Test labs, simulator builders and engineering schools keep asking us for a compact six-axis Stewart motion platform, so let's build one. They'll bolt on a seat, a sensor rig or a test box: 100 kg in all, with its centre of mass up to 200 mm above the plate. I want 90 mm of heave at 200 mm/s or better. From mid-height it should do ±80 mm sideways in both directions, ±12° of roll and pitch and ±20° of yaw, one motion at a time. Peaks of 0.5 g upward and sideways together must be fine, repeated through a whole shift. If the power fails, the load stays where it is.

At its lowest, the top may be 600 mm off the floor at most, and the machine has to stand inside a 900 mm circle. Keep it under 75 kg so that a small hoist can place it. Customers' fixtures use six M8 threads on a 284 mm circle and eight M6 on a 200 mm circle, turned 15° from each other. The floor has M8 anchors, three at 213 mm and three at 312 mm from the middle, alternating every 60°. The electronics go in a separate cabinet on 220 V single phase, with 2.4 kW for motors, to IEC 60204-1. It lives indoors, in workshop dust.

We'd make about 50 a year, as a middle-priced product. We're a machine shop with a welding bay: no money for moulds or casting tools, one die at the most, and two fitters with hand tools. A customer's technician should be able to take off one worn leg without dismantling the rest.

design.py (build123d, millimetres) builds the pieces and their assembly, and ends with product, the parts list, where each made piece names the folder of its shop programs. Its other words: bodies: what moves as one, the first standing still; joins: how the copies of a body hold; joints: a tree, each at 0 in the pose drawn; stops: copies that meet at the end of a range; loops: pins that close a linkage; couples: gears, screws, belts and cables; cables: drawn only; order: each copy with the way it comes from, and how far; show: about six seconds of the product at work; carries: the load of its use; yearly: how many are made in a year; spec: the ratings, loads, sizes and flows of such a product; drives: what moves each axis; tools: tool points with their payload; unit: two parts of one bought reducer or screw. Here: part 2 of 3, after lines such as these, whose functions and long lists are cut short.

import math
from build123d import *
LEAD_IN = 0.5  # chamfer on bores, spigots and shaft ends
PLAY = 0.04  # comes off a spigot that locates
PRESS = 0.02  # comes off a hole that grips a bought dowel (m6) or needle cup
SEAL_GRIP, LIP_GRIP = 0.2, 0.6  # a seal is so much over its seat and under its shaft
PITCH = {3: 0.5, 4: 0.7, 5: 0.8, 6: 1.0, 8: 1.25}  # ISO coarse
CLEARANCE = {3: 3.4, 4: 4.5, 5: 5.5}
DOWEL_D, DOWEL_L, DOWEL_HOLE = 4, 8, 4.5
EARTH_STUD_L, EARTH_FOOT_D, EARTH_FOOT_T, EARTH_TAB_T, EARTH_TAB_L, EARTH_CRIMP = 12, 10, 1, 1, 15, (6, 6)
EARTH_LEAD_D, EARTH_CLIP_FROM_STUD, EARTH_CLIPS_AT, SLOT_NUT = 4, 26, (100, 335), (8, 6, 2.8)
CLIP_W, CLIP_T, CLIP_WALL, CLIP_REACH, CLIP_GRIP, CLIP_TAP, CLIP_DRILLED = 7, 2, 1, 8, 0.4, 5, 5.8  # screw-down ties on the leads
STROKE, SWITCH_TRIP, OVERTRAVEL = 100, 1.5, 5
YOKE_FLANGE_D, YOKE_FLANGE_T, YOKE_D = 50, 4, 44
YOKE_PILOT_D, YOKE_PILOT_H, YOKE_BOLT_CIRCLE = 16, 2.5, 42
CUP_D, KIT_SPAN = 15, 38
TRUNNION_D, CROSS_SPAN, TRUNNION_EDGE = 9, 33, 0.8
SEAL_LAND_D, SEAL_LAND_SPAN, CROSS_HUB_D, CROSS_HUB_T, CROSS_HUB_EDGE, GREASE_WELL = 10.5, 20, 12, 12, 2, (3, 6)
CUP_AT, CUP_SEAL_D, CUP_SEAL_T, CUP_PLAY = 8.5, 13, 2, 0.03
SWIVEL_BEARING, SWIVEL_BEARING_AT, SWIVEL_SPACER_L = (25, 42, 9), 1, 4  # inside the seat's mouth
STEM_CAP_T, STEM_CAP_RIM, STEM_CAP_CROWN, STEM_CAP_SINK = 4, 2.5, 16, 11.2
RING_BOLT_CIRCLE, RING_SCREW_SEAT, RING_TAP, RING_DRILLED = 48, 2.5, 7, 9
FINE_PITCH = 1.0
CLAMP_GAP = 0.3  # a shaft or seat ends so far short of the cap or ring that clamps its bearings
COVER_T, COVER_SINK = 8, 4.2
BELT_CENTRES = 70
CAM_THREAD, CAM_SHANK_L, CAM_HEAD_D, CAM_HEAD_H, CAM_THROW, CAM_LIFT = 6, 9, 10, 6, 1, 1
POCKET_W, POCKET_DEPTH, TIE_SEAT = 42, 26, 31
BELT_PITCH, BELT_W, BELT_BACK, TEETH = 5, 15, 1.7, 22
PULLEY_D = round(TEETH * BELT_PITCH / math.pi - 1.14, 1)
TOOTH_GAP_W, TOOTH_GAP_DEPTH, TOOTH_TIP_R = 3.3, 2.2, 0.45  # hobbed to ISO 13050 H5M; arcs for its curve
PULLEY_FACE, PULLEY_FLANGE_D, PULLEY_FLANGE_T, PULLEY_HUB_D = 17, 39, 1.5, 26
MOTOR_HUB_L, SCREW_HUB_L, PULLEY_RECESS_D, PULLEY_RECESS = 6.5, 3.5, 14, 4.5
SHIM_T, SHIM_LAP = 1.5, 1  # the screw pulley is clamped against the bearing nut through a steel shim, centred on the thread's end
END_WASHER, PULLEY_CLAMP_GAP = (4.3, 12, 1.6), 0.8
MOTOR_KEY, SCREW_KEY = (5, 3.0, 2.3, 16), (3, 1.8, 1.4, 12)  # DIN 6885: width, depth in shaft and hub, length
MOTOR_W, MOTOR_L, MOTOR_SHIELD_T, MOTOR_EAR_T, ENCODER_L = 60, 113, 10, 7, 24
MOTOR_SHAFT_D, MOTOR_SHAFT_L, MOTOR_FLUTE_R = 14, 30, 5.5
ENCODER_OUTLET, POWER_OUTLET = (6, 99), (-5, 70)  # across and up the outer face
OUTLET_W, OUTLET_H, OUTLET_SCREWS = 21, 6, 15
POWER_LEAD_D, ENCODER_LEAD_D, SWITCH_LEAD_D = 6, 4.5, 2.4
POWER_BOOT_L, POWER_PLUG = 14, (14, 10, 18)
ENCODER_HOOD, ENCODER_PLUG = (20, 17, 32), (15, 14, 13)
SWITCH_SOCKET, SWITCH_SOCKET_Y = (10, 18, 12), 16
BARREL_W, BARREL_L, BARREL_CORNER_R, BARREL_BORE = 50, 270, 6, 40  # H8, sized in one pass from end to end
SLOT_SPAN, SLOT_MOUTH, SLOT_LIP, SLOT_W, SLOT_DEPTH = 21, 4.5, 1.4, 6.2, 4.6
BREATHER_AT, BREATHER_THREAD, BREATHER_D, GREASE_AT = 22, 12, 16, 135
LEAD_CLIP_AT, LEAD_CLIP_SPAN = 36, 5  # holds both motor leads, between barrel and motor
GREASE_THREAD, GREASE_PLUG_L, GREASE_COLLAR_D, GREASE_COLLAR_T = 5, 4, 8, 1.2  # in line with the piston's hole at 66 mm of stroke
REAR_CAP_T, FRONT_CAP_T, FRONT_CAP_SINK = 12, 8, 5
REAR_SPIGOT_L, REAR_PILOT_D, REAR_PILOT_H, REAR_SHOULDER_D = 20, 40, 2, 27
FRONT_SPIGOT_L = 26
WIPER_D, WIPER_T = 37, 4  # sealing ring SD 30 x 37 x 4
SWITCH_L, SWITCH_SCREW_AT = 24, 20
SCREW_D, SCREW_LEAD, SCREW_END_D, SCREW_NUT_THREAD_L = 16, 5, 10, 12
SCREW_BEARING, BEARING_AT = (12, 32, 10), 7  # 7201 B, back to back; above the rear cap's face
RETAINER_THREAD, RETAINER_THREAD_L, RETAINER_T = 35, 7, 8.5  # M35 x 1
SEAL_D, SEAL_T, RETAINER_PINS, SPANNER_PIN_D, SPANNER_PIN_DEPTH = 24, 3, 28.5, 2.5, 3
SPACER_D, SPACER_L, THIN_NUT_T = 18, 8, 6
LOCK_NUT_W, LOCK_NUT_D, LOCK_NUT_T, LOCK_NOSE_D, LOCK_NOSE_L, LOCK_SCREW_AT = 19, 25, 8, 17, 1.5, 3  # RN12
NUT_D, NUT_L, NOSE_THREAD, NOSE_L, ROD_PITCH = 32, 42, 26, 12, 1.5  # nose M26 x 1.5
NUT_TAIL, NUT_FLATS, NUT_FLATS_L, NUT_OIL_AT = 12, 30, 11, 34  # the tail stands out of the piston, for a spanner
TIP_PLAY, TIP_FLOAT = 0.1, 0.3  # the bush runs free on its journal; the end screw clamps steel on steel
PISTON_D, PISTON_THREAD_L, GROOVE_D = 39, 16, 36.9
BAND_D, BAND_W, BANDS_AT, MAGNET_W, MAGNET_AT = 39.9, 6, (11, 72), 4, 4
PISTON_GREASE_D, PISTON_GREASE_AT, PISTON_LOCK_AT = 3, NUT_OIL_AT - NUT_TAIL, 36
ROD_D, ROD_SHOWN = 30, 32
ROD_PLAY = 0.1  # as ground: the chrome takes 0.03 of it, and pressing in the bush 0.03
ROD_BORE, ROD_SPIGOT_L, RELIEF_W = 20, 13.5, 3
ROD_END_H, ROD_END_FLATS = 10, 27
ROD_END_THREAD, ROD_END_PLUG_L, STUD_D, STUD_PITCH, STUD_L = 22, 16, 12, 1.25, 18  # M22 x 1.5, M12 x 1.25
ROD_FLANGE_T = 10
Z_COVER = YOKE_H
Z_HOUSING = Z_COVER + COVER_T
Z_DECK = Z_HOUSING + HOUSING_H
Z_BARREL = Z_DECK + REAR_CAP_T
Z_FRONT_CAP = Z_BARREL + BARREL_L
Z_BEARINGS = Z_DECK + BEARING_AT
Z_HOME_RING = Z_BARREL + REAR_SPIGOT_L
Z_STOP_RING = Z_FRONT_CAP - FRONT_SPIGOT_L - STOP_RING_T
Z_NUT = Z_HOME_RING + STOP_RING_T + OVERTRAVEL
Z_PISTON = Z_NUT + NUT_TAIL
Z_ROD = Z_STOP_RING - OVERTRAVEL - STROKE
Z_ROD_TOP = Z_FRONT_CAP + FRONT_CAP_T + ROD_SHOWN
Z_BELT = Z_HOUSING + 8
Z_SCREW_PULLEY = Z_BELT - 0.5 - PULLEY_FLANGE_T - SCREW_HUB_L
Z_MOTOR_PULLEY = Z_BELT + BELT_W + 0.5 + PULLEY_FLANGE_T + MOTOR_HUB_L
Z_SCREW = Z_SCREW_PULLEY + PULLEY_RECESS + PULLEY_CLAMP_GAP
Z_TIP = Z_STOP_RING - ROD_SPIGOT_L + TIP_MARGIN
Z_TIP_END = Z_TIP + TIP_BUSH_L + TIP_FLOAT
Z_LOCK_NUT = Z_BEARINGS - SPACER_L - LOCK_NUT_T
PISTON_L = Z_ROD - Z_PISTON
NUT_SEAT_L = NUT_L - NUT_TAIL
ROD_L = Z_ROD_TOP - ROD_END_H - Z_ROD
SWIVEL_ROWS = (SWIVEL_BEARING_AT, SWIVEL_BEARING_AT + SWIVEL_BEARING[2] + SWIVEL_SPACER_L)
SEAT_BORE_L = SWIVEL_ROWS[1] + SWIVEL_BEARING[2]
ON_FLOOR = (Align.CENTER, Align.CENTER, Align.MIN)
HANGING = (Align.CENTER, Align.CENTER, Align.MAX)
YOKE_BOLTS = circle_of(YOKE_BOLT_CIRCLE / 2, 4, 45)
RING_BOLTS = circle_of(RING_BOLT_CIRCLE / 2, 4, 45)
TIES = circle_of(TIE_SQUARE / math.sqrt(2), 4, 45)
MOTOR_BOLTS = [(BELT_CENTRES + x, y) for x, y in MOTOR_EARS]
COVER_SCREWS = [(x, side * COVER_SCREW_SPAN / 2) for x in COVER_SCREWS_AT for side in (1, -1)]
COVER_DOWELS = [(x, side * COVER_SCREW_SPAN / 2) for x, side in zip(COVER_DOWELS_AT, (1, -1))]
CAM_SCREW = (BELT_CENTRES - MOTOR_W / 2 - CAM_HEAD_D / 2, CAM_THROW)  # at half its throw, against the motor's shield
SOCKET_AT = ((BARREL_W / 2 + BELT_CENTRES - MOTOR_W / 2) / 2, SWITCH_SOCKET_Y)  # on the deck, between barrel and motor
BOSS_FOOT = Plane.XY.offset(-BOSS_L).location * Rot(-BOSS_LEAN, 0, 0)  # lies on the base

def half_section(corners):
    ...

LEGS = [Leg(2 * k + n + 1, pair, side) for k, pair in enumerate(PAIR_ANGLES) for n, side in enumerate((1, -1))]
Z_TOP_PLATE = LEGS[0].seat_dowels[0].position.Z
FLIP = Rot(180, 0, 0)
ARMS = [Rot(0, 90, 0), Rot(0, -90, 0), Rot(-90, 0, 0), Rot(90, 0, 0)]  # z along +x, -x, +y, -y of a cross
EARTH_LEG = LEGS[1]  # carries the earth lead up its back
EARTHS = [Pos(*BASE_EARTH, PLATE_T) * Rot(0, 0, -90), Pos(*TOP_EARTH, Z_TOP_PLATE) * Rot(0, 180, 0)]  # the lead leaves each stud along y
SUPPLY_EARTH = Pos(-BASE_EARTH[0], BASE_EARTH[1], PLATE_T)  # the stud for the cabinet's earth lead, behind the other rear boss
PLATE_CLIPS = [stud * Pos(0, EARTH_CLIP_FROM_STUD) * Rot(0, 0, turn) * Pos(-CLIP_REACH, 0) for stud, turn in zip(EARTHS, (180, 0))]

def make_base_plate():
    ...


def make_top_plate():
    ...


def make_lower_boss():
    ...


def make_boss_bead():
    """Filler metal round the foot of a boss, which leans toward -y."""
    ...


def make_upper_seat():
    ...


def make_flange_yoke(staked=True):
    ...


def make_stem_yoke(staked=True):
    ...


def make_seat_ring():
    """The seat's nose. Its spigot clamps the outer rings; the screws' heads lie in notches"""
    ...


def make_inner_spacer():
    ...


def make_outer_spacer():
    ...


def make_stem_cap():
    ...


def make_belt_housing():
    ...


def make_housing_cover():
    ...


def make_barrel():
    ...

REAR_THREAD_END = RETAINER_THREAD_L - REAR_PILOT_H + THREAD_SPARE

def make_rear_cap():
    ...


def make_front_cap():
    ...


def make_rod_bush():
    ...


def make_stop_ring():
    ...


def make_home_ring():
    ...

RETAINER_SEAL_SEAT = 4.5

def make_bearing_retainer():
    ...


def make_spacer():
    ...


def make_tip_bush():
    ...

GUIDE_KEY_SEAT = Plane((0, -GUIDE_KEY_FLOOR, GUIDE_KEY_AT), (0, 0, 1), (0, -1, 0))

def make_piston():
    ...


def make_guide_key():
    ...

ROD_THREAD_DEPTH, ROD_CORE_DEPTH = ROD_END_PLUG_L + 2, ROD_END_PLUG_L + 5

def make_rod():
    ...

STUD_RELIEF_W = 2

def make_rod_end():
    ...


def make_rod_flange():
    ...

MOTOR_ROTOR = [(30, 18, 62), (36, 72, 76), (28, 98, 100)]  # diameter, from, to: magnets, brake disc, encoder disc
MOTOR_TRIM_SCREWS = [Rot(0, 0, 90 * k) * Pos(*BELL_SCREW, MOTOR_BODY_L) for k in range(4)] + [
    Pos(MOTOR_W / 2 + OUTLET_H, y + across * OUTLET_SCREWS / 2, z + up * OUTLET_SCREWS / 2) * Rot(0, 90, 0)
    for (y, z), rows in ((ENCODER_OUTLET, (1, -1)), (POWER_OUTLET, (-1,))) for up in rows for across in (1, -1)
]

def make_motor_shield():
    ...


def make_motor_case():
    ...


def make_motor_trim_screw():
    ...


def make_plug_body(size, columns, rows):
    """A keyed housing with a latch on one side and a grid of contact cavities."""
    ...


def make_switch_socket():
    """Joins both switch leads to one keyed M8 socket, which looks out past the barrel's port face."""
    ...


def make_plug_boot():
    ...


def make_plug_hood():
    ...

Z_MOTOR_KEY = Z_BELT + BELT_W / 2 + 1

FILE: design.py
Z_SCREW_KEY = Z_BELT + BELT_W / 2 + 0.5


def key_seat(shaft_d, key, z):
    return Plane((shaft_d / 2 - key[1], 0, z), (0, 0, 1), (1, 0, 0))


def make_motor_shaft():
    with BuildPart() as shaft:
        with Locations((0, 0, -MOTOR_SHAFT_L)):
            Cylinder(MOTOR_SHAFT_D / 2, MOTOR_SHAFT_L + MOTOR_ROTOR[-1][2], align=ON_FLOOR)
        chamfer(shaft.edges().sort_by(Axis.Z)[0], LEAD_IN)
        for d, start, end in MOTOR_ROTOR:
            with Locations((0, 0, start)):
                Cylinder(d / 2, end - start, align=ON_FLOOR)
        with BuildSketch(key_seat(MOTOR_SHAFT_D, MOTOR_KEY, Z_MOTOR_KEY - Z_DECK)):
            SlotOverall(MOTOR_KEY[3], MOTOR_KEY[0])
        extrude(amount=MOTOR_KEY[0], mode=Mode.SUBTRACT)
    return shaft.part


# ================================================================ bought: ball screw, belt drive, bearings and seals
SCREW_SEAT_L = Z_LOCK_NUT - SHIM_LAP - Z_SCREW
SCREW_SHOULDER = Z_BEARINGS + 2 * SCREW_BEARING[2] - Z_SCREW
SCREW_L = Z_TIP_END - Z_SCREW
SCREW_END_TAP = 11


def make_ball_screw():
    with BuildPart() as screw:
        revolve(half_section([
            (0, 0), (SCREW_END_D - PRESS, 0, LEAD_IN), (SCREW_END_D - PRESS, SCREW_SEAT_L), (SCREW_BEARING[0], SCREW_SEAT_L),
            (SCREW_BEARING[0], SCREW_SHOULDER), (SCREW_D, SCREW_SHOULDER), (SCREW_D, Z_TIP - Z_SCREW),
            (SCREW_END_D - TIP_PLAY, Z_TIP - Z_SCREW), (SCREW_END_D - TIP_PLAY, SCREW_L, LEAD_IN), (0, SCREW_L),
        ]), Axis.Z)
        with BuildSketch(key_seat(SCREW_END_D, SCREW_KEY, Z_SCREW_KEY - Z_SCREW)):
            SlotOverall(SCREW_KEY[3], SCREW_KEY[0])
        extrude(amount=SCREW_KEY[0], mode=Mode.SUBTRACT)
        with Locations(FLIP, Pos(0, 0, SCREW_L)):
            Hole(4 / 2, SCREW_END_TAP)
    return screw.part


def make_ball_nut():
    with BuildPart() as nut:
        revolve(half_section([
            (SCREW_D + 0.1, 0), (NUT_D - PLAY, 0, LEAD_IN), (NUT_D - PLAY, NUT_L, LEAD_IN), (NOSE_THREAD, NUT_L),
            (NOSE_THREAD, NUT_L + NOSE_L, 1), (SCREW_D + 0.1, NUT_L + NOSE_L),
        ]), Axis.Z)
        with PolarLocations(NUT_FLATS / 2, 2):
            Box(NUT_D, NUT_D, NUT_FLATS_L, align=(Align.MIN, Align.CENTER, Align.MIN), mode=Mode.SUBTRACT)
        with Locations(Plane((0, NUT_D / 2, NUT_OIL_AT), z_dir=(0, 1, 0))):
            Hole(PISTON_GREASE_D / 2, NUT_D / 2)
    return nut.part


def make_lock_nut():
    with BuildPart() as nut:
        Box(LOCK_NUT_W, LOCK_NUT_W, LOCK_NUT_T - LOCK_NOSE_L, align=ON_FLOOR)
        Cylinder(LOCK_NUT_D / 2, LOCK_NUT_T, align=ON_FLOOR, mode=Mode.INTERSECT)
        Cylinder(LOCK_NOSE_D / 2, LOCK_NUT_T, align=ON_FLOOR)
        Hole(SCREW_BEARING[0] / 2)
        with Locations(Plane((0, LOCK_NUT_W / 2, LOCK_SCREW_AT), z_dir=(0, 1, 0))):
            Hole(3 / 2, LOCK_NUT_W / 2)
    return nut.part


def pulley_section(bore, hub):
    teeth_from = hub + PULLEY_FLANGE_T
    return [
        (PULLEY_HUB_D, 0, LEAD_IN), (PULLEY_HUB_D, hub), (PULLEY_FLANGE_D, hub), (PULLEY_FLANGE_D, teeth_from),
        (PULLEY_HUB_D, teeth_from), (PULLEY_HUB_D, teeth_from + PULLEY_FACE), (bore, teeth_from + PULLEY_FACE, 0.3),
    ]


def pulley_teeth():
    with BuildPart() as teeth:
        with BuildSketch():
            Circle(PULLEY_D / 2)
            with PolarLocations(PULLEY_D / 2 - TOOTH_GAP_DEPTH + TOOTH_GAP_W, TEETH):
                SlotCenterToCenter(TOOTH_GAP_W, TOOTH_GAP_W, mode=Mode.SUBTRACT)
        extrude(amount=PULLEY_FACE)
        fillet(teeth.edges().filter_by(Axis.Z).sort_by_distance((0, 0, 0))[-2 * TEETH:], TOOTH_TIP_R)
        Hole(PULLEY_HUB_D / 2 - 1)
    return teeth.part


def make_pulley(bore, hub, key, mouth):
    """mouth: the corners of the bore at the hub's end."""
    with BuildPart() as pulley:
        revolve(half_section([*mouth, *pulley_section(bore, hub)]), Axis.Z)
        with Locations((0, 0, hub + PULLEY_FLANGE_T)):
            add(pulley_teeth())
        Box(bore / 2 + key[2], key[0], hub + PULLEY_FLANGE_T + PULLEY_FACE, align=(Align.MIN, Align.CENTER, Align.MIN), mode=Mode.SUBTRACT)
    return pulley.part


def make_motor_pulley():
    with BuildPart() as pulley:
        add(make_pulley(MOTOR_SHAFT_D, MOTOR_HUB_L, MOTOR_KEY, [(MOTOR_SHAFT_D, 0, LEAD_IN)]))
        with Locations(Plane((0, PULLEY_HUB_D / 2, MOTOR_HUB_L / 2), z_dir=(0, 1, 0))):
            Hole(4 / 2, PULLEY_HUB_D / 2)
    return pulley.part


def make_screw_pulley():
    return make_pulley(SCREW_END_D, SCREW_HUB_L, SCREW_KEY, [(SCREW_END_D, PULLEY_RECESS), (PULLEY_RECESS_D, PULLEY_RECESS), (PULLEY_RECESS_D, 0)])


def make_belt():
    with BuildPart() as belt:
        with BuildSketch(), Locations((BELT_CENTRES / 2, 0)):
            SlotCenterToCenter(BELT_CENTRES, PULLEY_D + 2 * BELT_BACK)
            SlotCenterToCenter(BELT_CENTRES, PULLEY_D, mode=Mode.SUBTRACT)
        extrude(amount=BELT_W)
    return belt.part


def make_ring(bore, outside, length, edge=0.0):
    with BuildPart() as ring:
        Cylinder(outside / 2, length, align=ON_FLOOR)
        Hole(bore / 2)
        if edge:
            chamfer(ring.edges().filter_by(GeomType.CIRCLE), edge)
    return ring.part


def make_bearing_ring(size, outer):
    """The inner ring, or the outer ring with balls and seals, which stand back from the faces. Its back, the wide face, is at z = 0."""
    bore, outside, width = size
    land, back, front = bore + 0.3 * (outside - bore), outside - 0.3 * (outside - bore), outside - 0.22 * (outside - bore)
    corners = [(land + 0.1, 0.5), (back, 0.5), (back, 0), (outside, 0, 0.3), (outside, width, 0.3), (front, width), (front, width - 0.5), (land + 0.1, width - 0.5)]
    with BuildPart() as ring:
        revolve(half_section(corners if outer else [(bore, 0, 0.3), (land, 0), (land, width), (bore, width, 0.3)]), Axis.Z)
    return ring.part


def make_cross():
    end, land, (well, well_depth) = CROSS_SPAN / 2, SEAL_LAND_SPAN / 2, GREASE_WELL
    with BuildPart() as arm:
        revolve(half_section([
            (0, 0), (SEAL_LAND_D, 0), (SEAL_LAND_D, land, LEAD_IN), (TRUNNION_D, land),
            (TRUNNION_D, end, TRUNNION_EDGE), (well, end), (well, end - well_depth), (0, end - well_depth),
        ]), Axis.Z)
    with BuildPart() as cross:
        Cylinder(CROSS_HUB_D / 2, CROSS_HUB_T)
        chamfer(cross.edges().filter_by(GeomType.CIRCLE), CROSS_HUB_EDGE)
        with Locations(*ARMS):
            add(arm.part)
    return cross.part


def make_needle_cup():
    """About the middle of its cross."""
    lip, needles, mouth, disc = SEAL_LAND_D + CUP_PLAY, TRUNNION_D + CUP_PLAY, CUP_AT + CUP_SEAL_T, CROSS_SPAN / 2 + CUP_PLAY
    with BuildPart() as cup:
        revolve(half_section([
            (lip, CUP_AT), (CUP_SEAL_D, CUP_AT), (CUP_SEAL_D, mouth), (CUP_D, mouth, 0.4), (CUP_D, KIT_SPAN / 2, 0.3),
            (0, KIT_SPAN / 2), (0, disc), (needles, disc), (needles, mouth), (lip, mouth),
        ]), Axis.Z)
    return cup.part


def make_lip_seal(runs_on, seat, width):
    shaft, outside = runs_on - LIP_GRIP, seat + SEAL_GRIP
    with BuildPart() as seal:
        revolve(half_section([(shaft + 2, 0), (outside, 0, 0.3), (outside, width), (shaft + 3, width), (shaft + 2, width / 2), (shaft, width), (shaft, width - 1)]), Axis.Z)
    return seal.part


def make_split_band(outside, width):
    with BuildPart() as band:
        Cylinder(outside / 2, width, align=ON_FLOOR)
        Hole(GROOVE_D / 2)
        Box(outside, 1, width, align=(Align.MAX, Align.CENTER, Align.MIN), mode=Mode.SUBTRACT)
    return band.part


BREATHER_THREAD_L = 4.5


def make_breather():
    with BuildPart() as plug:
        revolve(half_section([(4, -BREATHER_THREAD_L), (BREATHER_THREAD, -BREATHER_THREAD_L, LEAD_IN), (BREATHER_THREAD, 0), (BREATHER_D, 0), (BREATHER_D, 1.5, 0.7), (4, 1.5)]), Axis.Z)
        with BuildSketch(Plane.XY.offset(1.5)):
            RegularPolygon(2.5, 6, major_radius=False)
        extrude(amount=-3.5, mode=Mode.SUBTRACT)
    return plug.part


def make_grease_plug():
    with BuildPart() as plug:
        revolve(half_section([
            (0, -GREASE_PLUG_L), (GREASE_THREAD, -GREASE_PLUG_L, LEAD_IN), (GREASE_THREAD, 0),
            (GREASE_COLLAR_D, 0), (GREASE_COLLAR_D, GREASE_COLLAR_T, 0.4), (0, GREASE_COLLAR_T),
        ]), Axis.Z)
        extrude(hex_socket(2.5, GREASE_COLLAR_T), -2.5, mode=Mode.SUBTRACT)
    return plug.part


def make_earth_stud():
    with BuildPart() as stud:
        revolve(half_section([(0, 0), (EARTH_FOOT_D, 0), (EARTH_FOOT_D, EARTH_FOOT_T), (5, EARTH_FOOT_T), (5, EARTH_STUD_L, LEAD_IN), (0, EARTH_STUD_L)]), Axis.Z)
    return stud.part


def make_earth_tab():
    """A ring terminal, crimped on the earth lead."""
    d, length = EARTH_CRIMP
    with BuildPart() as tab:
        with BuildSketch():
            Circle(EARTH_FOOT_D / 2)
            Rectangle(EARTH_LEAD_D, EARTH_TAB_L, align=(Align.CENTER, Align.MIN))
            Circle(5.3 / 2, mode=Mode.SUBTRACT)
        extrude(amount=EARTH_TAB_T)
        with BuildSketch(Plane.XZ.offset(-EARTH_TAB_L)), Locations((0, d / 2 - 0.2)):
            Circle(d / 2)
        extrude(amount=length)
    return tab.part


def make_clip(lead_d, span=0):
    """A cable tie with a screw head, drawn tight round one lead, or round two that lie span apart. They run along y."""
    bore = lead_d - CLIP_GRIP
    with BuildPart() as clip:
        with BuildSketch():
            Circle(CLIP_W / 2)
            Rectangle(CLIP_REACH, CLIP_W, align=(Align.MIN, Align.CENTER))
        extrude(amount=CLIP_T)
        for d, mode in ((bore + 2 * CLIP_WALL, Mode.ADD), (bore, Mode.SUBTRACT)):
            with BuildSketch(Plane.XZ), Locations((CLIP_REACH + span / 2, CLIP_WALL + bore / 2)):
                SlotCenterToCenter(span, d) if span else Circle(d / 2)
            extrude(amount=CLIP_W / 2, both=True, mode=mode)
        Hole(CLEARANCE[3] / 2)
    return clip.part


def make_slot_nut():
    with BuildPart() as nut:
        Box(SLOT_NUT[1], SLOT_NUT[0], SLOT_NUT[2], align=HANGING)
        Hole(3 / 2)
    return nut.part


def make_switch():
    with BuildPart() as switch:
        with BuildSketch():
            Rectangle(SLOT_DEPTH - 0.2, SLOT_MOUTH - 0.2, align=(Align.MIN, Align.CENTER))
            Rectangle(SLOT_DEPTH - SLOT_LIP, SLOT_W, align=(Align.MIN, Align.CENTER))
        extrude(amount=SWITCH_L)
        with Locations(Plane.YZ.shift_origin((0, 0, SWITCH_SCREW_AT))):
            Hole(2.5 / 2)
    return switch.part


# ================================================================ bought: screws, nuts, pins and keys
SOCKET = {3: (5.5, 2.5), 4: (7, 3), 5: (8.5, 4)}  # ISO 4762: head, key


def hex_socket(key, z):
    with BuildSketch(Plane.XY.offset(z)) as socket:
        RegularPolygon(key / 2, 6, major_radius=False)
    return socket.sketch


def make_cap_screw(d, length):
    head, key = SOCKET[d]
    with BuildPart() as screw:
        revolve(half_section([(0, -length), (d, -length, 0.12 * d), (d, 0), (head, 0), (head, d, 0.1 * d), (0, d)]), Axis.Z)
        extrude(hex_socket(key, d), -0.55 * d, mode=Mode.SUBTRACT)
    return screw.part


MOTOR_SCREW_L, WAIST_D, WAIST_L = 16, 3.7, 8  # DIN 7964: the thin shank lets the motor slide


def make_waisted_screw():
    with BuildPart() as screw:
        add(make_cap_screw(5, MOTOR_SCREW_L))
        revolve(half_section([(WAIST_D, 0), (6, 0), (6, -WAIST_L), (5, -WAIST_L), (WAIST_D, LEAD_IN - WAIST_L)]), Axis.Z, mode=Mode.SUBTRACT)
    return screw.part


def make_cam_screw():
    with BuildPart() as screw:
        revolve(half_section([(0, -CAM_SHANK_L), (CAM_THREAD, -CAM_SHANK_L, 0.7), (CAM_THREAD, 0), (0, 0)]), Axis.Z)
        with Locations((0, -CAM_THROW)):
            Cylinder(CAM_HEAD_D / 2, CAM_HEAD_H, align=ON_FLOOR)
        extrude(hex_socket(4, CAM_HEAD_H), -3.5, mode=Mode.SUBTRACT)
    return screw.part


BUTTON = {3: (5.7, 1.65, 2), 4: (7.6, 2.2, 2.5)}  # ISO 7380: head, its height, key


def make_button_screw(d, length):
    head, height, key = BUTTON[d]
    with BuildPart() as screw:
        crown = [(head, 0.14 * height), (0.82 * head, 0.64 * height), (0.9 * d, height), (0, height)]
        revolve(half_section([(0, -length), (d, -length, 0.12 * d), (d, 0), (head, 0), *crown]), Axis.Z)
        extrude(hex_socket(key, height), -0.6 * height, mode=Mode.SUBTRACT)
    return screw.part


def make_countersunk_screw(length):
    with BuildPart() as screw:
        revolve(half_section([(0, -length), (5, -length, 0.6), (5, (5 - STEM_CAP_SINK) / 2), (STEM_CAP_SINK, 0), (0, 0)]), Axis.Z)
        extrude(hex_socket(3, 0), -2, mode=Mode.SUBTRACT)
    return screw.part


def make_set_screw(d, length):
    with BuildPart() as screw:
        revolve(half_section([(0, -length), (d, -length, 0.11 * d), (d, 0), (0, 0)]), Axis.Z)
        extrude(hex_socket(d / 2, 0), -0.39 * length, mode=Mode.SUBTRACT)
    return screw.part


def make_thin_nut():
    with BuildPart() as nut:
        extrude(hex_socket(18, 0), THIN_NUT_T)
        revolve(half_section([(12, 0), (18, 0), (21, 1.1), (21, THIN_NUT_T - 1.1), (18, THIN_NUT_T), (12, THIN_NUT_T)]), Axis.Z, mode=Mode.INTERSECT)
    return nut.part


def make_earth_nut():
    with BuildPart() as nut:
        extrude(hex_socket(8, 0), 6.2)
        revolve(half_section([(5, 0), (8, 0), (9.3, 0.5), (9.3, 4.2), (8, 4.7), (7.5, 4.7), (7.5, 6.2, 0.5), (5, 6.2)]), Axis.Z, mode=Mode.INTERSECT)
    return nut.part


def make_pin(d, length):
    with BuildPart() as pin:
        Cylinder(d / 2, length, align=ON_FLOOR)
        chamfer(pin.edges().filter_by(GeomType.CIRCLE), 0.4)
    return pin.part


def make_parallel_key(key):
    with BuildPart() as piece:
        with BuildSketch():
            SlotOverall(key[3], key[0])
        extrude(amount=key[0])
    return piece.part


# ================================================================ motor leads, in each leg's own frame
X_OUTLET, X_GAP, X_CLIP = BELT_CENTRES + MOTOR_W / 2 + OUTLET_H / 2, 36, BARREL_W / 2 + CLIP_WALL + (POWER_LEAD_D - CLIP_GRIP) / 2
Z_CLIP = Z_BARREL + LEAD_CLIP_AT - CLIP_REACH
ENCODER_START = (X_OUTLET, ENCODER_OUTLET[0] + 3, Z_DECK + ENCODER_OUTLET[1] - OUTLET_W / 2)
POWER_START = (X_OUTLET, POWER_OUTLET[0], Z_DECK + POWER_OUTLET[1] - OUTLET_W / 2)
ENCODER_CLIPPED, POWER_CLIPPED = ([(X_CLIP, y, z) for y in (-CLIP_W / 2, CLIP_W / 2)] for z in (Z_CLIP, Z_CLIP - LEAD_CLIP_SPAN))
ENCODER_WRAP = [(110, 5, 138), (111, -14, 121), (95, -38, 116), (68, -47, 121), (40, -35, 116), *ENCODER_CLIPPED]
POWER_WRAP = [(105, -14, 106), (93, -36, 93), (67, -45, 89), (40, -34, 97), *POWER_CLIPPED]
ROUTES = {
    1: ([(110, 3, 137), (113, -22, 132), (112, -52, 149), (113, -79, 166), (101, -98, 178), (78, -95, 180), (58, -72, 167), (40, -48, 135), (31, -25, 113), *ENCODER_CLIPPED, (30, 24, 113), (33, 40, 128), (34, 43, 138)],
        [(105, -14, 106), (98, -38, 99), (88, -61, 100), (82, -85, 91), (76, -104, 68), (58, -100, 48), (40, -78, 54), (35, -54, 82), (31, -28, 101), *POWER_CLIPPED, (31, 24, 103), (42, 42, 101), (54, 48, 100)]),
    2: (ENCODER_WRAP + [(28, 20, 105), (21, 42, 92)],
        POWER_WRAP + [(32, 22, 104), (44, 38, 110), (56, 43, 124), (60, 42, 136)]),
    3: ([(113, 6, 138), (131, -4, 122), (141, -22, 109), (131, -43, 109), (104, -50, 118), *ENCODER_WRAP[3:], (29, 22, 107), (29, 39, 97), (30, 47, 76), (32, 46, 54), (35, 46, 44)],
        POWER_WRAP + [(33, 20, 109), (36, 31, 127), (32.5, 27, 147), (32.5, 19, 157)]),
    4: (ENCODER_WRAP + [(30, 20, 109), (36, 39, 113), (45, 52, 130), (42, 42, 152), (29, 18, 154), (29, -14, 150), (18, -38, 142), (6, -42, 134)],
        POWER_WRAP + [(33, 20, 109), (X_GAP, 30, 128), (X_GAP, 26, 152), (X_GAP, 12, 173), (X_GAP, -18, 189), (41, -54, 182), (55, -73, 163), (62, -79, 153)]),
    5: (ENCODER_WRAP + [(30, 20, 106), (37, 36, 90), (57, 42, 60)], POWER_WRAP + [(33, 23, 100), (45, 44, 87), (60, 55, 55)]),
    6: (ENCODER_WRAP + [(30, 18, 112), (36, 35, 123), (53, 46, 127), (72, 47, 112), (76, 47, 102)],
        POWER_WRAP + [(31, 20, 102), (39, 37, 94), (46, 45, 79), (49, 46, 66)]),
}
LYING = {
    2: ([(-118, 242, 112), (-135, 237, 87), (-142, 235, 72)], []),
    5: ([(258, -250, 95), (250, -234, 52), (228, -238, 26), (216, -247, 22)], [(270, -245, 98), (283, -205, 66), (287, -190, 37), (282, -205, 21), (279, -216, 19.5)]),
}
Z_SLOT_EXIT = 98
SWITCH_ROUTES = [  # from the barrel to the socket, and the way in; the lower switch's lead passes behind the cam screw
    ([(26, -10, 88), (28, -4, 81), (29, SWITCH_SOCKET_Y - SWITCH_SOCKET[1] / 2, 79)], (0, 1, 0)),
    ([(29, 10, Z_DECK + SWITCH_SOCKET[2])], (0, 0, -1)),
]
# The earth lead's slack, for the whole swing of the foot joint, and for the stroke and the swing of the upper joint
EARTH_BASE_LOOP = [(-30, 352, 18), (-27, 364, 38), (-45, 367, 68)]
EARTH_FOOT_LOOP = [(72, -43, 6), (55, -40, 37), (22, -37, 58), (5, -32, 80)]
EARTH_HEAD_LOOP = [(9, -30, 354), (28, -30, 361), (46, -27, 345), (54, -24, 312), (68, -22, 290), (89, -22, 293), (97, -28, 320), (93, -48, 375), (73, -76, 425)]


def lying(leg, which):
    return [Vector(point) for point in LYING.get(leg.number, ([], []))[which]]


def lead_end(leg, which):
    route = [(leg.frame * Pos(point)).position for point in ROUTES[leg.number][which]] + lying(leg, which)
    way = route[-1] - route[-2]
    return Plane(route[-1], leg.along.cross(way), way).location


ENCODER_ENDS, POWER_ENDS = ([lead_end(leg, which) for leg in LEGS] for which in (0, 1))


# ================================================================ assembly
def along_legs(z, x=0, y=0, turn=Rot()):
    return [leg.at(z, x, y) * turn for leg in LEGS]


def patterned(z, points, turn=Rot()):
    return [leg.at(z, x, y) * turn for leg in LEGS for x, y in points]


PORT = Rot(-90, 0, 0)  # z points out of the barrel's port face
CROSSES = [cross for leg in LEGS for cross in leg.crosses]
SCREW_BEARINGS = [leg.at(Z_BEARINGS + SCREW_BEARING[2]) * turn for leg in LEGS for turn in (FLIP, Rot())]  # back to back
SWIVEL_BEARINGS = [leg.seat * place for leg in LEGS for place in (Pos(0, 0, SWIVEL_ROWS[1] - SWIVEL_SPACER_L) * FLIP, Pos(0, 0, SWIVEL_ROWS[1]))]  # back to back
SWIVEL_SPACERS = [leg.seat * Pos(0, 0, SWIVEL_ROWS[1] - SWIVEL_SPACER_L) for leg in LEGS]
SEAT_RINGS = [leg.seat * Pos(0, 0, -CLAMP_GAP) for leg in LEGS]
Z_MAGNET = Z_PISTON + MAGNET_AT
Z_SWITCH = Z_MAGNET + (MAGNET_W - SWITCH_L) / 2
SWITCHES = [(-SLOT_SPAN / 2, Z_SWITCH - SWITCH_TRIP), (SLOT_SPAN / 2, Z_SWITCH + STROKE + SWITCH_TRIP)]  # lower and upper limit
LEAD_CLIPS = along_legs(Z_BARREL + LEAD_CLIP_AT, BARREL_W / 2, turn=ARMS[0])
BARREL_CLIPS = [EARTH_LEG.at(z, SLOT_SPAN / 2, -BARREL_W / 2) * Rot(90, 0, 180) for z in EARTH_CLIPS_AT]
EARTH_CLIPS = [PLATE_CLIPS[0], *BARREL_CLIPS, PLATE_CLIPS[1]]


def copies(piece, places):
    return [place * piece for place in places]


if __name__ == "__main__":
    assembly = Compound(children=[
        Location() * make_base_plate(),  # Base plate-1
        Pos(0, 0, Z_TOP_PLATE) * make_top_plate(),  # Top plate-1
        *copies(make_earth_stud(), [*EARTHS, SUPPLY_EARTH]),  # Earth stud
        *copies(make_earth_tab(), [place * Pos(0, 0, EARTH_FOOT_T) for place in EARTHS]),  # Earth tab
        *copies(make_earth_nut(), [place * Pos(0, 0, EARTH_FOOT_T + EARTH_TAB_T) for place in EARTHS] + [SUPPLY_EARTH * Pos(0, 0, EARTH_FOOT_T)]),  # Earth nut
        *copies(make_clip(EARTH_LEAD_D), EARTH_CLIPS),  # Earth clip
        *copies(make_slot_nut(), [clip * Pos(0, 0, -SLOT_LIP) for clip in BARREL_CLIPS]),  # Slot nut
        *copies(make_clip(POWER_LEAD_D, LEAD_CLIP_SPAN), LEAD_CLIPS),  # Lead clip
        *copies(make_button_screw(3, 6), [clip * Pos(0, 0, CLIP_T) for clip in LEAD_CLIPS + EARTH_CLIPS]),  # Clip screw
        *copies(make_lower_boss(), [leg.boss for leg in LEGS]),  # Lower boss
        *copies(make_boss_bead(), [leg.boss * BOSS_FOOT for leg in LEGS]),  # Boss bead
        *copies(make_upper_seat(), [leg.seat for leg in LEGS]),  # Upper seat
        *copies(make_pin(DOWEL_D, DOWEL_L), [place * Pos(0, 0, -DOWEL_L / 2) for leg in LEGS for place in (*leg.boss_dowels, *leg.seat_dowels, *[leg.at(Z_HOUSING, x, y) for x, y in COVER_DOWELS])]),  # Dowel
        *copies(make_flange_yoke(), [place for leg in LEGS for place in leg.flange_yokes]),  # Flange yoke
        *copies(make_cap_screw(4, 10), [place * Pos(x, y, YOKE_FLANGE_T) for leg in LEGS for place in leg.flange_yokes for x, y in YOKE_BOLTS]),  # Yoke screw
        *copies(make_stem_yoke(), [leg.stem_yoke for leg in LEGS]),  # Stem yoke
        *copies(make_cross(), CROSSES),  # Cross
        *copies(make_needle_cup(), [cross * arm for cross in CROSSES for arm in ARMS]),  # Needle cup
        *copies(make_seat_ring(), SEAT_RINGS),  # Seat ring
        *copies(make_cap_screw(3, 8), [ring * Pos(x, y, -RING_SCREW_SEAT) * FLIP for ring in SEAT_RINGS for x, y in RING_BOLTS]),  # Ring screw
        *copies(make_inner_spacer(), SWIVEL_SPACERS),  # Inner spacer
        *copies(make_outer_spacer(), SWIVEL_SPACERS),  # Outer spacer
        *copies(make_bearing_ring(SWIVEL_BEARING, False), SWIVEL_BEARINGS),  # Swivel bearing inner
        *copies(make_bearing_ring(SWIVEL_BEARING, True), SWIVEL_BEARINGS),  # Swivel bearing outer

        *copies(make_stem_cap(), [leg.seat * Pos(0, 0, SEAT_BORE_L) for leg in LEGS]),  # Stem cap
        *copies(make_countersunk_screw(12), [leg.seat * Pos(0, 0, SEAT_BORE_L + STEM_CAP_T) for leg in LEGS]),  # Stem screw
        *copies(make_housing_cover(), along_legs(Z_COVER)),  # Housing cover
        *copies(make_cap_screw(4, 12), patterned(Z_COVER + COVER_SINK, COVER_SCREWS, FLIP)),  # Cover screw
        *copies(make_belt_housing(), along_legs(Z_HOUSING)),  # Belt housing
        *copies(make_cap_screw(5, 30), patterned(Z_HOUSING + TIE_SEAT, TIES, FLIP)),  # Tie screw
        *copies(make_motor_shield(), along_legs(Z_DECK, BELT_CENTRES)),  # Motor shield
        *copies(make_motor_case(), along_legs(Z_DECK, BELT_CENTRES)),  # Motor case
        *copies(make_motor_shaft(), along_legs(Z_DECK, BELT_CENTRES)),  # Motor shaft
        *copies(make_motor_trim_screw(), [leg.at(Z_DECK, BELT_CENTRES) * place for leg in LEGS for place in MOTOR_TRIM_SCREWS]),  # Motor trim screw
        *copies(make_plug_boot(), POWER_ENDS),  # Power plug boot
        *copies(make_plug_body(POWER_PLUG, 3, 2), [end * Pos(0, 0, POWER_BOOT_L) for end in POWER_ENDS]),  # Power plug
        *copies(make_plug_hood(), ENCODER_ENDS),  # Encoder plug hood
        *copies(make_plug_body(ENCODER_PLUG, 3, 3), [end * Pos(0, 0, ENCODER_HOOD[2]) for end in ENCODER_ENDS]),  # Encoder plug
        *copies(make_switch_socket(), along_legs(Z_DECK, *SOCKET_AT)),  # Switch socket
        *copies(make_cap_screw(4, 20), along_legs(Z_DECK + SWITCH_SOCKET[2], *SOCKET_AT)),  # Socket screw
        *copies(make_cam_screw(), along_legs(Z_DECK + CAM_LIFT, *CAM_SCREW)),  # Cam screw
        *copies(make_waisted_screw(), patterned(Z_DECK + MOTOR_EAR_T, MOTOR_BOLTS)),  # Motor screw
        *copies(make_parallel_key(MOTOR_KEY), along_legs(0, BELT_CENTRES, turn=key_seat(MOTOR_SHAFT_D, MOTOR_KEY, Z_MOTOR_KEY).location)),  # Motor key
        *copies(make_motor_pulley(), along_legs(Z_MOTOR_PULLEY, BELT_CENTRES, turn=FLIP)),  # Motor pulley
        *copies(make_set_screw(4, 5), along_legs(Z_MOTOR_PULLEY - MOTOR_HUB_L / 2, BELT_CENTRES, -MOTOR_SHAFT_D / 2 - 5, FLIP * PORT)),  # Pulley set screw
        *copies(make_belt(), along_legs(Z_BELT)),  # Belt
        *copies(make_screw_pulley(), along_legs(Z_SCREW_PULLEY)),  # Screw pulley
        *copies(make_ring(SCREW_BEARING[0], SPACER_D, SHIM_T), along_legs(Z_LOCK_NUT - SHIM_T)),  # Pulley shim
        *copies(make_parallel_key(SCREW_KEY), along_legs(0, turn=key_seat(SCREW_END_D, SCREW_KEY, Z_SCREW_KEY).location)),  # Screw key
        *copies(make_ring(*END_WASHER), [place for leg in LEGS for place in (leg.at(Z_SCREW_PULLEY + PULLEY_RECESS) * FLIP, leg.at(Z_TIP_END))]),  # End washer
        *copies(make_button_screw(4, 10), [place for leg in LEGS for place in (leg.at(Z_SCREW_PULLEY + PULLEY_RECESS - END_WASHER[2]) * FLIP, leg.at(Z_TIP_END + END_WASHER[2]))]),  # End screw
        *copies(make_rear_cap(), along_legs(Z_DECK)),  # Rear cap
        *copies(make_bearing_ring(SCREW_BEARING, False), SCREW_BEARINGS),  # Screw bearing inner
        *copies(make_bearing_ring(SCREW_BEARING, True), SCREW_BEARINGS),  # Screw bearing outer
        *copies(make_bearing_retainer(), along_legs(Z_BEARINGS - RETAINER_T)),  # Bearing retainer
        *copies(make_lip_seal(SPACER_D, SEAL_D, SEAL_T), along_legs(Z_BEARINGS - RETAINER_T + RETAINER_SEAL_SEAT - SEAL_T)),  # Lip seal
        *copies(make_spacer(), along_legs(Z_BEARINGS - SPACER_L)),  # Spacer
        *copies(make_lock_nut(), along_legs(Z_LOCK_NUT)),  # Bearing nut
        *copies(make_set_screw(3, 4), along_legs(Z_LOCK_NUT + LOCK_SCREW_AT, 0, SCREW_BEARING[0] / 2 + 4, PORT)),  # Nut set screw
        *copies(make_ball_screw(), along_legs(Z_SCREW)),  # Ball screw
        *copies(make_ball_nut(), along_legs(Z_NUT)),  # Ball nut
        *copies(make_tip_bush(), along_legs(Z_TIP)),  # Tip bush
        *copies(make_home_ring(), along_legs(Z_HOME_RING)),  # Home ring
        *copies(make_stop_ring(), along_legs(Z_STOP_RING)),  # Stop ring
        *copies(make_piston(), along_legs(Z_PISTON)),  # Piston
        *copies(make_split_band(BAND_D, BAND_W), [leg.at(Z_PISTON + z) for leg in LEGS for z in BANDS_AT]),  # Wear band
        *copies(make_split_band(PISTON_D, MAGNET_W), along_legs(Z_MAGNET)),  # Magnet strip
        *copies(make_guide_key(), along_legs(Z_PISTON, turn=GUIDE_KEY_SEAT.location)),  # Guide key
        *copies(make_set_screw(4, 5), along_legs(Z_PISTON + PISTON_LOCK_AT, 0, NOSE_THREAD / 2 + 5, PORT)),  # Piston set screw
        *copies(make_rod(), along_legs(Z_ROD)),  # Rod
        *copies(make_barrel(), along_legs(Z_BARREL)),  # Barrel
        *copies(make_breather(), along_legs(Z_BARREL + BREATHER_AT, 0, BARREL_W / 2, PORT)),  # Breather
        *copies(make_grease_plug(), along_legs(Z_BARREL + GREASE_AT, 0, BARREL_W / 2, PORT)),  # Grease plug
        *copies(make_switch(), [leg.at(z, BARREL_W / 2 - SLOT_DEPTH, y) for leg in LEGS for y, z in SWITCHES]),  # Limit switch
        *copies(make_set_screw(2.5, 4), [leg.at(z + SWITCH_SCREW_AT, BARREL_W / 2 - SLOT_DEPTH + 4, y) * ARMS[0] for leg in LEGS for y, z in SWITCHES]),  # Switch set screw
        *copies(make_front_cap(), along_legs(Z_FRONT_CAP)),  # Front cap
        *copies(make_rod_bush(), along_legs(Z_FRONT_CAP - FRONT_SPIGOT_L)),  # Rod bush
        *copies(make_lip_seal(ROD_D - ROD_PLAY, WIPER_D, WIPER_T), along_legs(Z_FRONT_CAP + FRONT_CAP_T - WIPER_T)),  # Wiper
        *copies(make_cap_screw(5, 16), patterned(Z_FRONT_CAP + FRONT_CAP_T - FRONT_CAP_SINK, TIES)),  # Cap screw
        *copies(make_rod_end(), along_legs(Z_ROD + ROD_L)),  # Rod end
        *copies(make_thin_nut(), along_legs(Z_ROD_TOP)),  # Rod nut
        *copies(make_rod_flange(), [leg.rod_yoke * Pos(0, 0, -ROD_FLANGE_T) for leg in LEGS]),  # Rod flange
    ])


# ================================================================ product
def thread(male, d, pitch, start, end):
    return {"male": male, "d": d, "pitch": pitch, "from": [0, 0, start], "to": [0, 0, end]}


def made(name, material, finish, *threads):
    piece = {"folder": name.lower().replace(" ", "_"), "material": material, "finish": finish}
    return name, {**piece, "threads": list(threads)} if threads else piece


def bought(name, sold_as, finish, material=None, grams=None, *threads):
    piece = {"bought": sold_as, "finish": finish, "material": material, "grams": grams, "threads": list(threads)}
    return name, {key: value for key, value in piece.items() if value}


S235, C45, ALLOY_STEEL = "mild steel S235", "steel C45", "alloy steel 42CrMo4"
FREE_CUTTING, ALUMINIUM = "free-cutting steel 11SMnPb30", "aluminium 6061-T6"
BLACK_COAT, BLACK_STEEL, BLACK_ANODISED = "#1b1b1e paint", "blackened steel", "#17181a anodised aluminium"
MOTOR = "AC servo motor 60 mm, 220 V 400 W 3000 rpm 1.27 Nm, with 24 V brake and 17-bit absolute encoder"
POWER_CONNECTOR, ENCODER_CONNECTOR = "keyed 6-way power plug with boot, 600 V 9 A", "keyed 9-way encoder plug with hood"
BALL_SCREW = "ball screw 16 x 5, ends machined, with M26x1.5 nose nut that has spanner flats"
PULLEY = "timing pulley HTD 22-5M-15, hobbed, hard anodised, one flange"
CLIP = "cable tie with mounting head for an M3 screw, cut to length"
MATCHED = "of a matched pair for back-to-back mounting (DB), light preload"
SCREW_BEARING_NAME = f"sealed angular contact ball bearing 7201 B, 12 x 32 x 10, 40 degrees, {MATCHED}"
SWIVEL_BEARING_NAME = f"sealed angular contact ball bearing 7905 A5, 25 x 42 x 9, 25 degrees, {MATCHED}"

PIECES = dict([
    made("Base plate", S235, BLACK_COAT),
    made("Top plate", S235, BLACK_COAT),
    made("Lower boss", S235, BLACK_COAT),
    made("Upper seat", S235, BLACK_COAT),
    made("Flange yoke", ALLOY_STEEL, BLACK_STEEL),
    made("Stem yoke", ALLOY_STEEL, BLACK_STEEL),
    made("Seat ring", C45, BLACK_STEEL),
    made("Inner spacer", C45, "steel"),
    made("Outer spacer", C45, "steel"),
    made("Stem cap", ALLOY_STEEL, BLACK_STEEL),
    made("Housing cover", ALUMINIUM, BLACK_ANODISED),
    made("Belt housing", ALUMINIUM, BLACK_ANODISED),
    made("Rear cap", ALUMINIUM, "aluminium", thread(False, RETAINER_THREAD, FINE_PITCH, -REAR_PILOT_H, REAR_THREAD_END)),
    made("Bearing retainer", FREE_CUTTING, BLACK_STEEL, thread(True, RETAINER_THREAD, FINE_PITCH, 0, RETAINER_THREAD_L - 1)),
    made("Spacer", C45, "steel"),
    made("Tip bush", "acetal (POM)", "white plastic"),
    made("Home ring", "rubber NBR", "black rubber"),
    made("Stop ring", "rubber NBR", "black rubber"),
    made("Piston", ALUMINIUM, "aluminium", thread(False, NOSE_THREAD, ROD_PITCH, NUT_SEAT_L, NUT_SEAT_L + PISTON_THREAD_L),
         thread(False, NOSE_THREAD, ROD_PITCH, PISTON_L, PISTON_L - PISTON_THREAD_L)),
    made("Guide key", "acetal (POM)", "white plastic"),
    made("Rod", C45, "chrome", thread(True, NOSE_THREAD, ROD_PITCH, -ROD_SPIGOT_L, -RELIEF_W), thread(False, ROD_END_THREAD, ROD_PITCH, ROD_L, ROD_L - ROD_THREAD_DEPTH)),
    made("Barrel", "aluminium 6063-T6", "#1f6fb8 anodised aluminium"),
    made("Front cap", ALUMINIUM, BLACK_ANODISED),
    made("Rod bush", "phosphor bronze", "bronze"),
    made("Rod end", C45, "chrome", thread(True, ROD_END_THREAD, ROD_PITCH, -ROD_END_PLUG_L, -RELIEF_W), thread(True, STUD_D, STUD_PITCH, ROD_END_H + STUD_RELIEF_W, ROD_END_H + STUD_L)),
    made("Rod flange", C45, BLACK_STEEL, thread(False, STUD_D, STUD_PITCH, 0, ROD_FLANGE_T + YOKE_PILOT_H)),
    bought("Motor shield", MOTOR, "aluminium", "aluminium", 120),
    bought("Motor case", MOTOR, "#141416 paint", "steel", 1080),
    bought("Motor shaft", MOTOR, "steel", "steel", 400),
    bought("Motor trim screw", MOTOR, "zinc steel", "steel", 0.3),
    bought("Power plug boot", POWER_CONNECTOR, "black plastic", "PVC", 1),
    bought("Power plug", POWER_CONNECTOR, "#efeadc plastic", "PA6 V0", 4),
    bought("Encoder plug hood", ENCODER_CONNECTOR, "black plastic", "PA6 V0", 7),
    bought("Encoder plug", ENCODER_CONNECTOR, "#efeadc plastic", "PA6 V0", 4),
    bought("Switch socket", "two-way sensor junction with keyed 4-pin M8 socket, 24 V 2 A", "black plastic", "PA6 V0", 5),
    bought("Socket screw", "ISO4762 M4x20", BLACK_STEEL),
    bought("Ball screw", BALL_SCREW, "steel", "steel", 350, thread(True, SCREW_BEARING[0], FINE_PITCH, SCREW_SEAT_L, SCREW_SEAT_L + SCREW_NUT_THREAD_L),
           thread(False, 4, PITCH[4], 0, SCREW_END_TAP), thread(False, 4, PITCH[4], SCREW_L, SCREW_L - SCREW_END_TAP)),
    bought("Ball nut", BALL_SCREW, "steel", "steel", 210, thread(True, NOSE_THREAD, ROD_PITCH, NUT_L, NUT_L + NOSE_L)),
    bought("Motor pulley", f"{PULLEY}, bore 14 H7 with keyway and M4 hole", "grey anodised aluminium", "aluminium", 36,
           {"male": False, "d": 4, "pitch": PITCH[4], "from": [0, PULLEY_HUB_D / 2, MOTOR_HUB_L / 2], "to": [0, MOTOR_SHAFT_D / 2, MOTOR_HUB_L / 2]}),
    bought("Screw pulley", f"{PULLEY}, bore 10 H7 with keyway and counterbore", "grey anodised aluminium", "aluminium", 38),
    bought("Pulley shim", "shim ring DIN 988 12 x 18 x 1.5", "steel", "steel", 2),
    bought("Cam screw", "eccentric socket head cam screw M6, 1 mm throw", BLACK_STEEL, "steel", 5, thread(True, CAM_THREAD, PITCH[CAM_THREAD], 0, -CAM_SHANK_L)),
    bought("Belt", "toothed belt HTD 250-5M-15", "black rubber", "rubber", 14),
    bought("Screw bearing inner", SCREW_BEARING_NAME, "steel", "steel", 12),
    bought("Screw bearing outer", SCREW_BEARING_NAME, "steel", "steel", 25),
    bought("Swivel bearing inner", SWIVEL_BEARING_NAME, "steel", "steel", 15),
    bought("Swivel bearing outer", SWIVEL_BEARING_NAME, "steel", "steel", 28),
    bought("Cross", "forged cross of a universal joint kit 15 x 38, case-hardened and ground", "steel", "steel", 33),
    bought("Needle cup", "sealed full-complement needle bearing cup with thrust disc, of a universal joint kit 15 x 38", BLACK_STEEL, "steel", 7),
    bought("Boss bead", "MIG welding wire G3Si1, laid as a 5 mm fillet", BLACK_COAT, S235, 21),
    bought("Lip seal", "shaft lip seal G 18 x 24 x 3, NBR", "black rubber", "rubber NBR", 1),
    bought("Wiper", "rod wiper seal SD 30 x 37 x 4, press-in", "black rubber", "rubber NBR", 4),
    bought("Wear band", "PTFE guide band 6 x 1.5, cut to length", "#e4dcb8 plastic", "PTFE", 2),
    bought("Magnet strip", "rubber-bonded NdFeB magnet band 4 x 1, remanence 0.55 T, poles on its two edges, for 100 C, cut to length", "#4a3b34 rubber", "rubber", 2.6),
    bought("Breather", "brass breather plug M12x1 with filter", "brass", "brass", 6, thread(True, BREATHER_THREAD, FINE_PITCH, 0, -BREATHER_THREAD_L)),
    bought("Limit switch", "magnetic cylinder switch 24 V 100 mA, trips at 3 mT, for a T-slot", "black plastic", "PA6", 3,
           {"male": False, "d": 2.5, "pitch": 0.45, "from": [0, 0, SWITCH_SCREW_AT], "to": [SLOT_DEPTH - 0.2, 0, SWITCH_SCREW_AT]}),
    bought("Switch set screw", "ISO4026 M2.5x4", BLACK_STEEL),
    bought("Motor key", "parallel key DIN 6885 A 5 x 5 x 16", "steel", "steel", 3),
    bought("Screw key", "parallel key DIN 6885 A 3 x 3 x 12", "steel", "steel", 1),
    bought("End washer", "thick washer DIN 7349 M4", "zinc steel", "steel", 1.2),
    bought("Dowel", "ISO2338 4x8", "steel"),
    bought("Yoke screw", "ISO4762 M4x10", BLACK_STEEL),
    bought("Ring screw", "ISO4762 M3x8", BLACK_STEEL),
    bought("Cover screw", "ISO4762 M4x12", BLACK_STEEL),
    bought("Tie screw", "ISO4762 M5x30", BLACK_STEEL),
    bought("Motor screw", "socket cap screw with reduced shank DIN 7964 M5 x 16", BLACK_STEEL, "steel", 3, thread(True, 5, PITCH[5], -WAIST_L, -MOTOR_SCREW_L)),
    bought("Cap screw", "ISO4762 M5x16", BLACK_STEEL),
    bought("Stem screw", "ISO10642 M5x12", BLACK_STEEL),
    bought("End screw", "ISO7380 M4x10", BLACK_STEEL),
    bought("Pulley set screw", "ISO4026 M4x5", BLACK_STEEL),
    bought("Piston set screw", "ISO4026 M4x5", BLACK_STEEL),
    bought("Grease plug", "screw plug M5 with collar", BLACK_STEEL, "steel", 1, thread(True, GREASE_THREAD, PITCH[GREASE_THREAD], 0, -GREASE_PLUG_L)),
    bought("Bearing nut", "bearing lock nut RN12, M12x1", BLACK_STEEL, "steel", 13, thread(False, SCREW_BEARING[0], FINE_PITCH, 0, LOCK_NUT_T),
           {"male": False, "d": 3, "pitch": 0.5, "from": [0, LOCK_NUT_W / 2, LOCK_SCREW_AT], "to": [0, SCREW_BEARING[0] / 2, LOCK_SCREW_AT]}),
    bought("Nut set screw", "ISO4026 M3x4", BLACK_STEEL),
    bought("Earth stud", "earthing weld stud M5 x 12 with a 10 mm contact flange", "copper", "mild steel S235", 2, thread(True, 5, PITCH[5], EARTH_FOOT_T, EARTH_STUD_L)),
    bought("Earth tab", "crimp ring terminal DIN 46234 5-6, for M5 and 4 mm2", "tin", "copper", 2),
    bought("Earth clip", CLIP, "black plastic", "PA6", 0.5),
    bought("Lead clip", CLIP, "black plastic", "PA6", 0.5),
    bought("Clip screw", "ISO7380 M3x6", BLACK_STEEL),
    bought("Slot nut", "T-slot nut M3, 8 x 6 x 2.8", "zinc steel", "steel", 1, thread(False, 3, PITCH[3], 0, -SLOT_NUT[2])),
    bought("Earth nut", "ISO7040 M5", "zinc steel"),
    bought("Rod nut", "ISO4035 M12x1.25", BLACK_STEEL),
])
PIECES["Wear band"]["flexible"] = True  # a split strip, opened over the piston
PIECES["Flange yoke"]["set"] = PIECES["Stem yoke"]["set"] = True  # staked over their needle cups

PER_LEG = {
    "Dowel": 6, "Flange yoke": 3, "Yoke screw": 12, "Ring screw": len(RING_BOLTS), "Cross": 2, "Needle cup": 8,
    "Swivel bearing inner": 2, "Swivel bearing outer": 2, "Screw bearing inner": 2, "Screw bearing outer": 2,
    "Cover screw": len(COVER_SCREWS), "Tie screw": 4, "Motor screw": 4, "Cap screw": 4, "Motor trim screw": len(MOTOR_TRIM_SCREWS),
    "End washer": 2, "End screw": 2, "Wear band": 2, "Limit switch": 2, "Switch set screw": 2,
}


def of(leg, *pieces):
    """Names of a leg's copies: "Dowel" gives all of them, ("Dowel", 1, 2) its first two."""
    names = []
    for piece in pieces:
        name, *which = (piece,) if isinstance(piece, str) else piece
        count = PER_LEG.get(name, 1)
        names += [f"{name}-{(leg.number - 1) * count + k}" for k in which or range(1, count + 1)]
    return names


def xyz(vector):
    return [round(value, 6) for value in vector]


MOTOR_FRAME = ("Motor shield", "Motor case", "Motor trim screw")
PLUGS = (("Power plug boot", "Power plug"), ("Encoder plug hood", "Encoder plug"))
LEG_BODIES = {
    "lower cross": [("Cross", 1)],
    "cylinder": [
        "Belt housing", "Housing cover", "Cover screw", ("Dowel", 5, 6), ("Flange yoke", 2), ("Yoke screw", 5, 6, 7, 8), ("Needle cup", 3, 4),
        "Tie screw", *MOTOR_FRAME, "Motor screw", "Cam screw", "Belt", "Rear cap", "Screw bearing outer", "Bearing retainer", "Lip seal", "Home ring", "Stop ring",
        "Barrel", "Breather", "Grease plug", "Limit switch", "Switch set screw", "Switch socket", "Socket screw",
        "Front cap", "Rod bush", "Wiper", "Cap screw", "Lead clip", "Clip screw",
    ],
    "rotor": ["Motor shaft", "Motor key", "Motor pulley", "Pulley set screw"],
    "spindle": [
        "Ball screw", "Screw bearing inner", "Spacer", "Bearing nut", "Nut set screw", "Screw key", "Pulley shim", "Screw pulley", "End washer", "End screw",
        "Tip bush",  # free to turn on its journal
    ],
    "rod": [
        "Rod", "Piston", "Ball nut", "Wear band", "Magnet strip", "Guide key", "Piston set screw", "Rod end", "Rod nut", "Rod flange",
        ("Flange yoke", 3), ("Yoke screw", 9, 10, 11, 12), ("Needle cup", 7, 8),
    ],
    "upper cross": [("Cross", 2)],
    "stem": ["Stem yoke", ("Needle cup", 5, 6), "Swivel bearing inner", "Inner spacer", "Stem cap", "Stem screw"],
}
BODIES = {
    "base": ["Base plate-1", "Earth stud-1", "Earth tab-1", "Earth nut-1", *[name for leg in LEGS for name in of(leg, "Lower boss", "Boss bead", ("Dowel", 1, 2), ("Flange yoke", 1), ("Yoke screw", 1, 2, 3, 4), ("Needle cup", 1, 2))]],
    **{f"{body} {leg.number}": of(leg, *pieces) for leg in LEGS for body, pieces in LEG_BODIES.items()},
    "platform": ["Top plate-1", "Earth stud-2", "Earth tab-2", "Earth nut-2", *[name for leg in LEGS for name in of(leg, "Upper seat", ("Dowel", 3, 4), "Seat ring", "Ring screw", "Swivel bearing outer", "Outer spacer")]],
}


def earth_clip(which):
    """From the base up: the clip and its screw."""
    return [f"Earth clip-{which}", f"Clip screw-{len(LEGS) + which}"]


SUPPLY_TERMINAL = ["Earth stud-3", "Earth nut-3"]
BODIES["base"] += earth_clip(1) + SUPPLY_TERMINAL
BODIES[f"cylinder {EARTH_LEG.number}"] += [*earth_clip(2), *earth_clip(3), "Slot nut-1", "Slot nut-2"]
BODIES["platform"] += earth_clip(4)
for leg in LEGS:
    for which, plug in enumerate(PLUGS[::-1]):
        BODIES["base" if lying(leg, which) else f"cylinder {leg.number}"] += of(leg, *plug)
EARTH_WELDS = [["Earth stud-1", "Base plate-1", "weld"], ["Earth stud-2", "Top plate-1", "weld"], ["Earth stud-3", "Base plate-1", "weld"]]  # stud welds
YOKES = [("Flange yoke", 1), ("Flange yoke", 2), "Stem yoke", ("Flange yoke", 3)]  # in the order of their cups


def joins_of(leg):
    def join(pieces, host, how):
        return [[name, host if "-" in host else of(leg, host)[0], how] for name in of(leg, pieces)]

    return [
        *join("Lower boss", "Base plate-1", "weld"), *join("Boss bead", "Base plate-1", "weld"), *join("Boss bead", "Lower boss", "weld"),
        *join("Upper seat", "Top plate-1", "weld"),  # three MIG stitches of 4 x 25, to keep the heat low; their beads aren't drawn
        *join(("Dowel", 1, 2), "Base plate-1", "press"), *join(("Dowel", 3, 4), "Top plate-1", "press"), *join(("Dowel", 5, 6), "Belt housing", "press"),
        *[pair for k, yoke in enumerate(YOKES) for pair in join(("Needle cup", 2 * k + 1, 2 * k + 2), yoke, "press")],
        *[[of(leg, yoke)[0], cup, "stake"] for k, yoke in enumerate(YOKES) for cup in of(leg, ("Needle cup", 2 * k + 1, 2 * k + 2))],
        *join("Rod bush", "Front cap", "press"), *join("Wiper", "Front cap", "press"), *join("Lip seal", "Bearing retainer", "press"),
        *join("Home ring", "Rear cap", "glue"), *join("Stop ring", "Front cap", "glue"),
        *join("Guide key", "Piston", "press"),
        # Medium thread locker, listed on the threads that turn or reverse; every other screw has it too
        *join("Ball nut", "Piston", "glue"), *join("Piston set screw", "Piston", "glue"), *join("Cam screw", "Belt housing", "glue"),
        *join("Rod", "Piston", "glue"), *join("Rod end", "Rod", "glue"), *join("Rod nut", "Rod end", "glue"), *join("Rod flange", "Rod end", "glue"),
        *join("Stem screw", "Stem yoke", "glue"),
        *join("Bearing retainer", "Rear cap", "glue"), *join("End screw", "Ball screw", "glue"), *join("Pulley set screw", "Motor pulley", "glue"),
    ]


BOSS_PIN_SWING, FOOT_PIN_SWING = {1: [-89, 74], -1: [-75, 91]}, [-82, 63]
ROD_PIN_SWING, STEM_PIN_SWING = [-75, 92], [-59, 59]
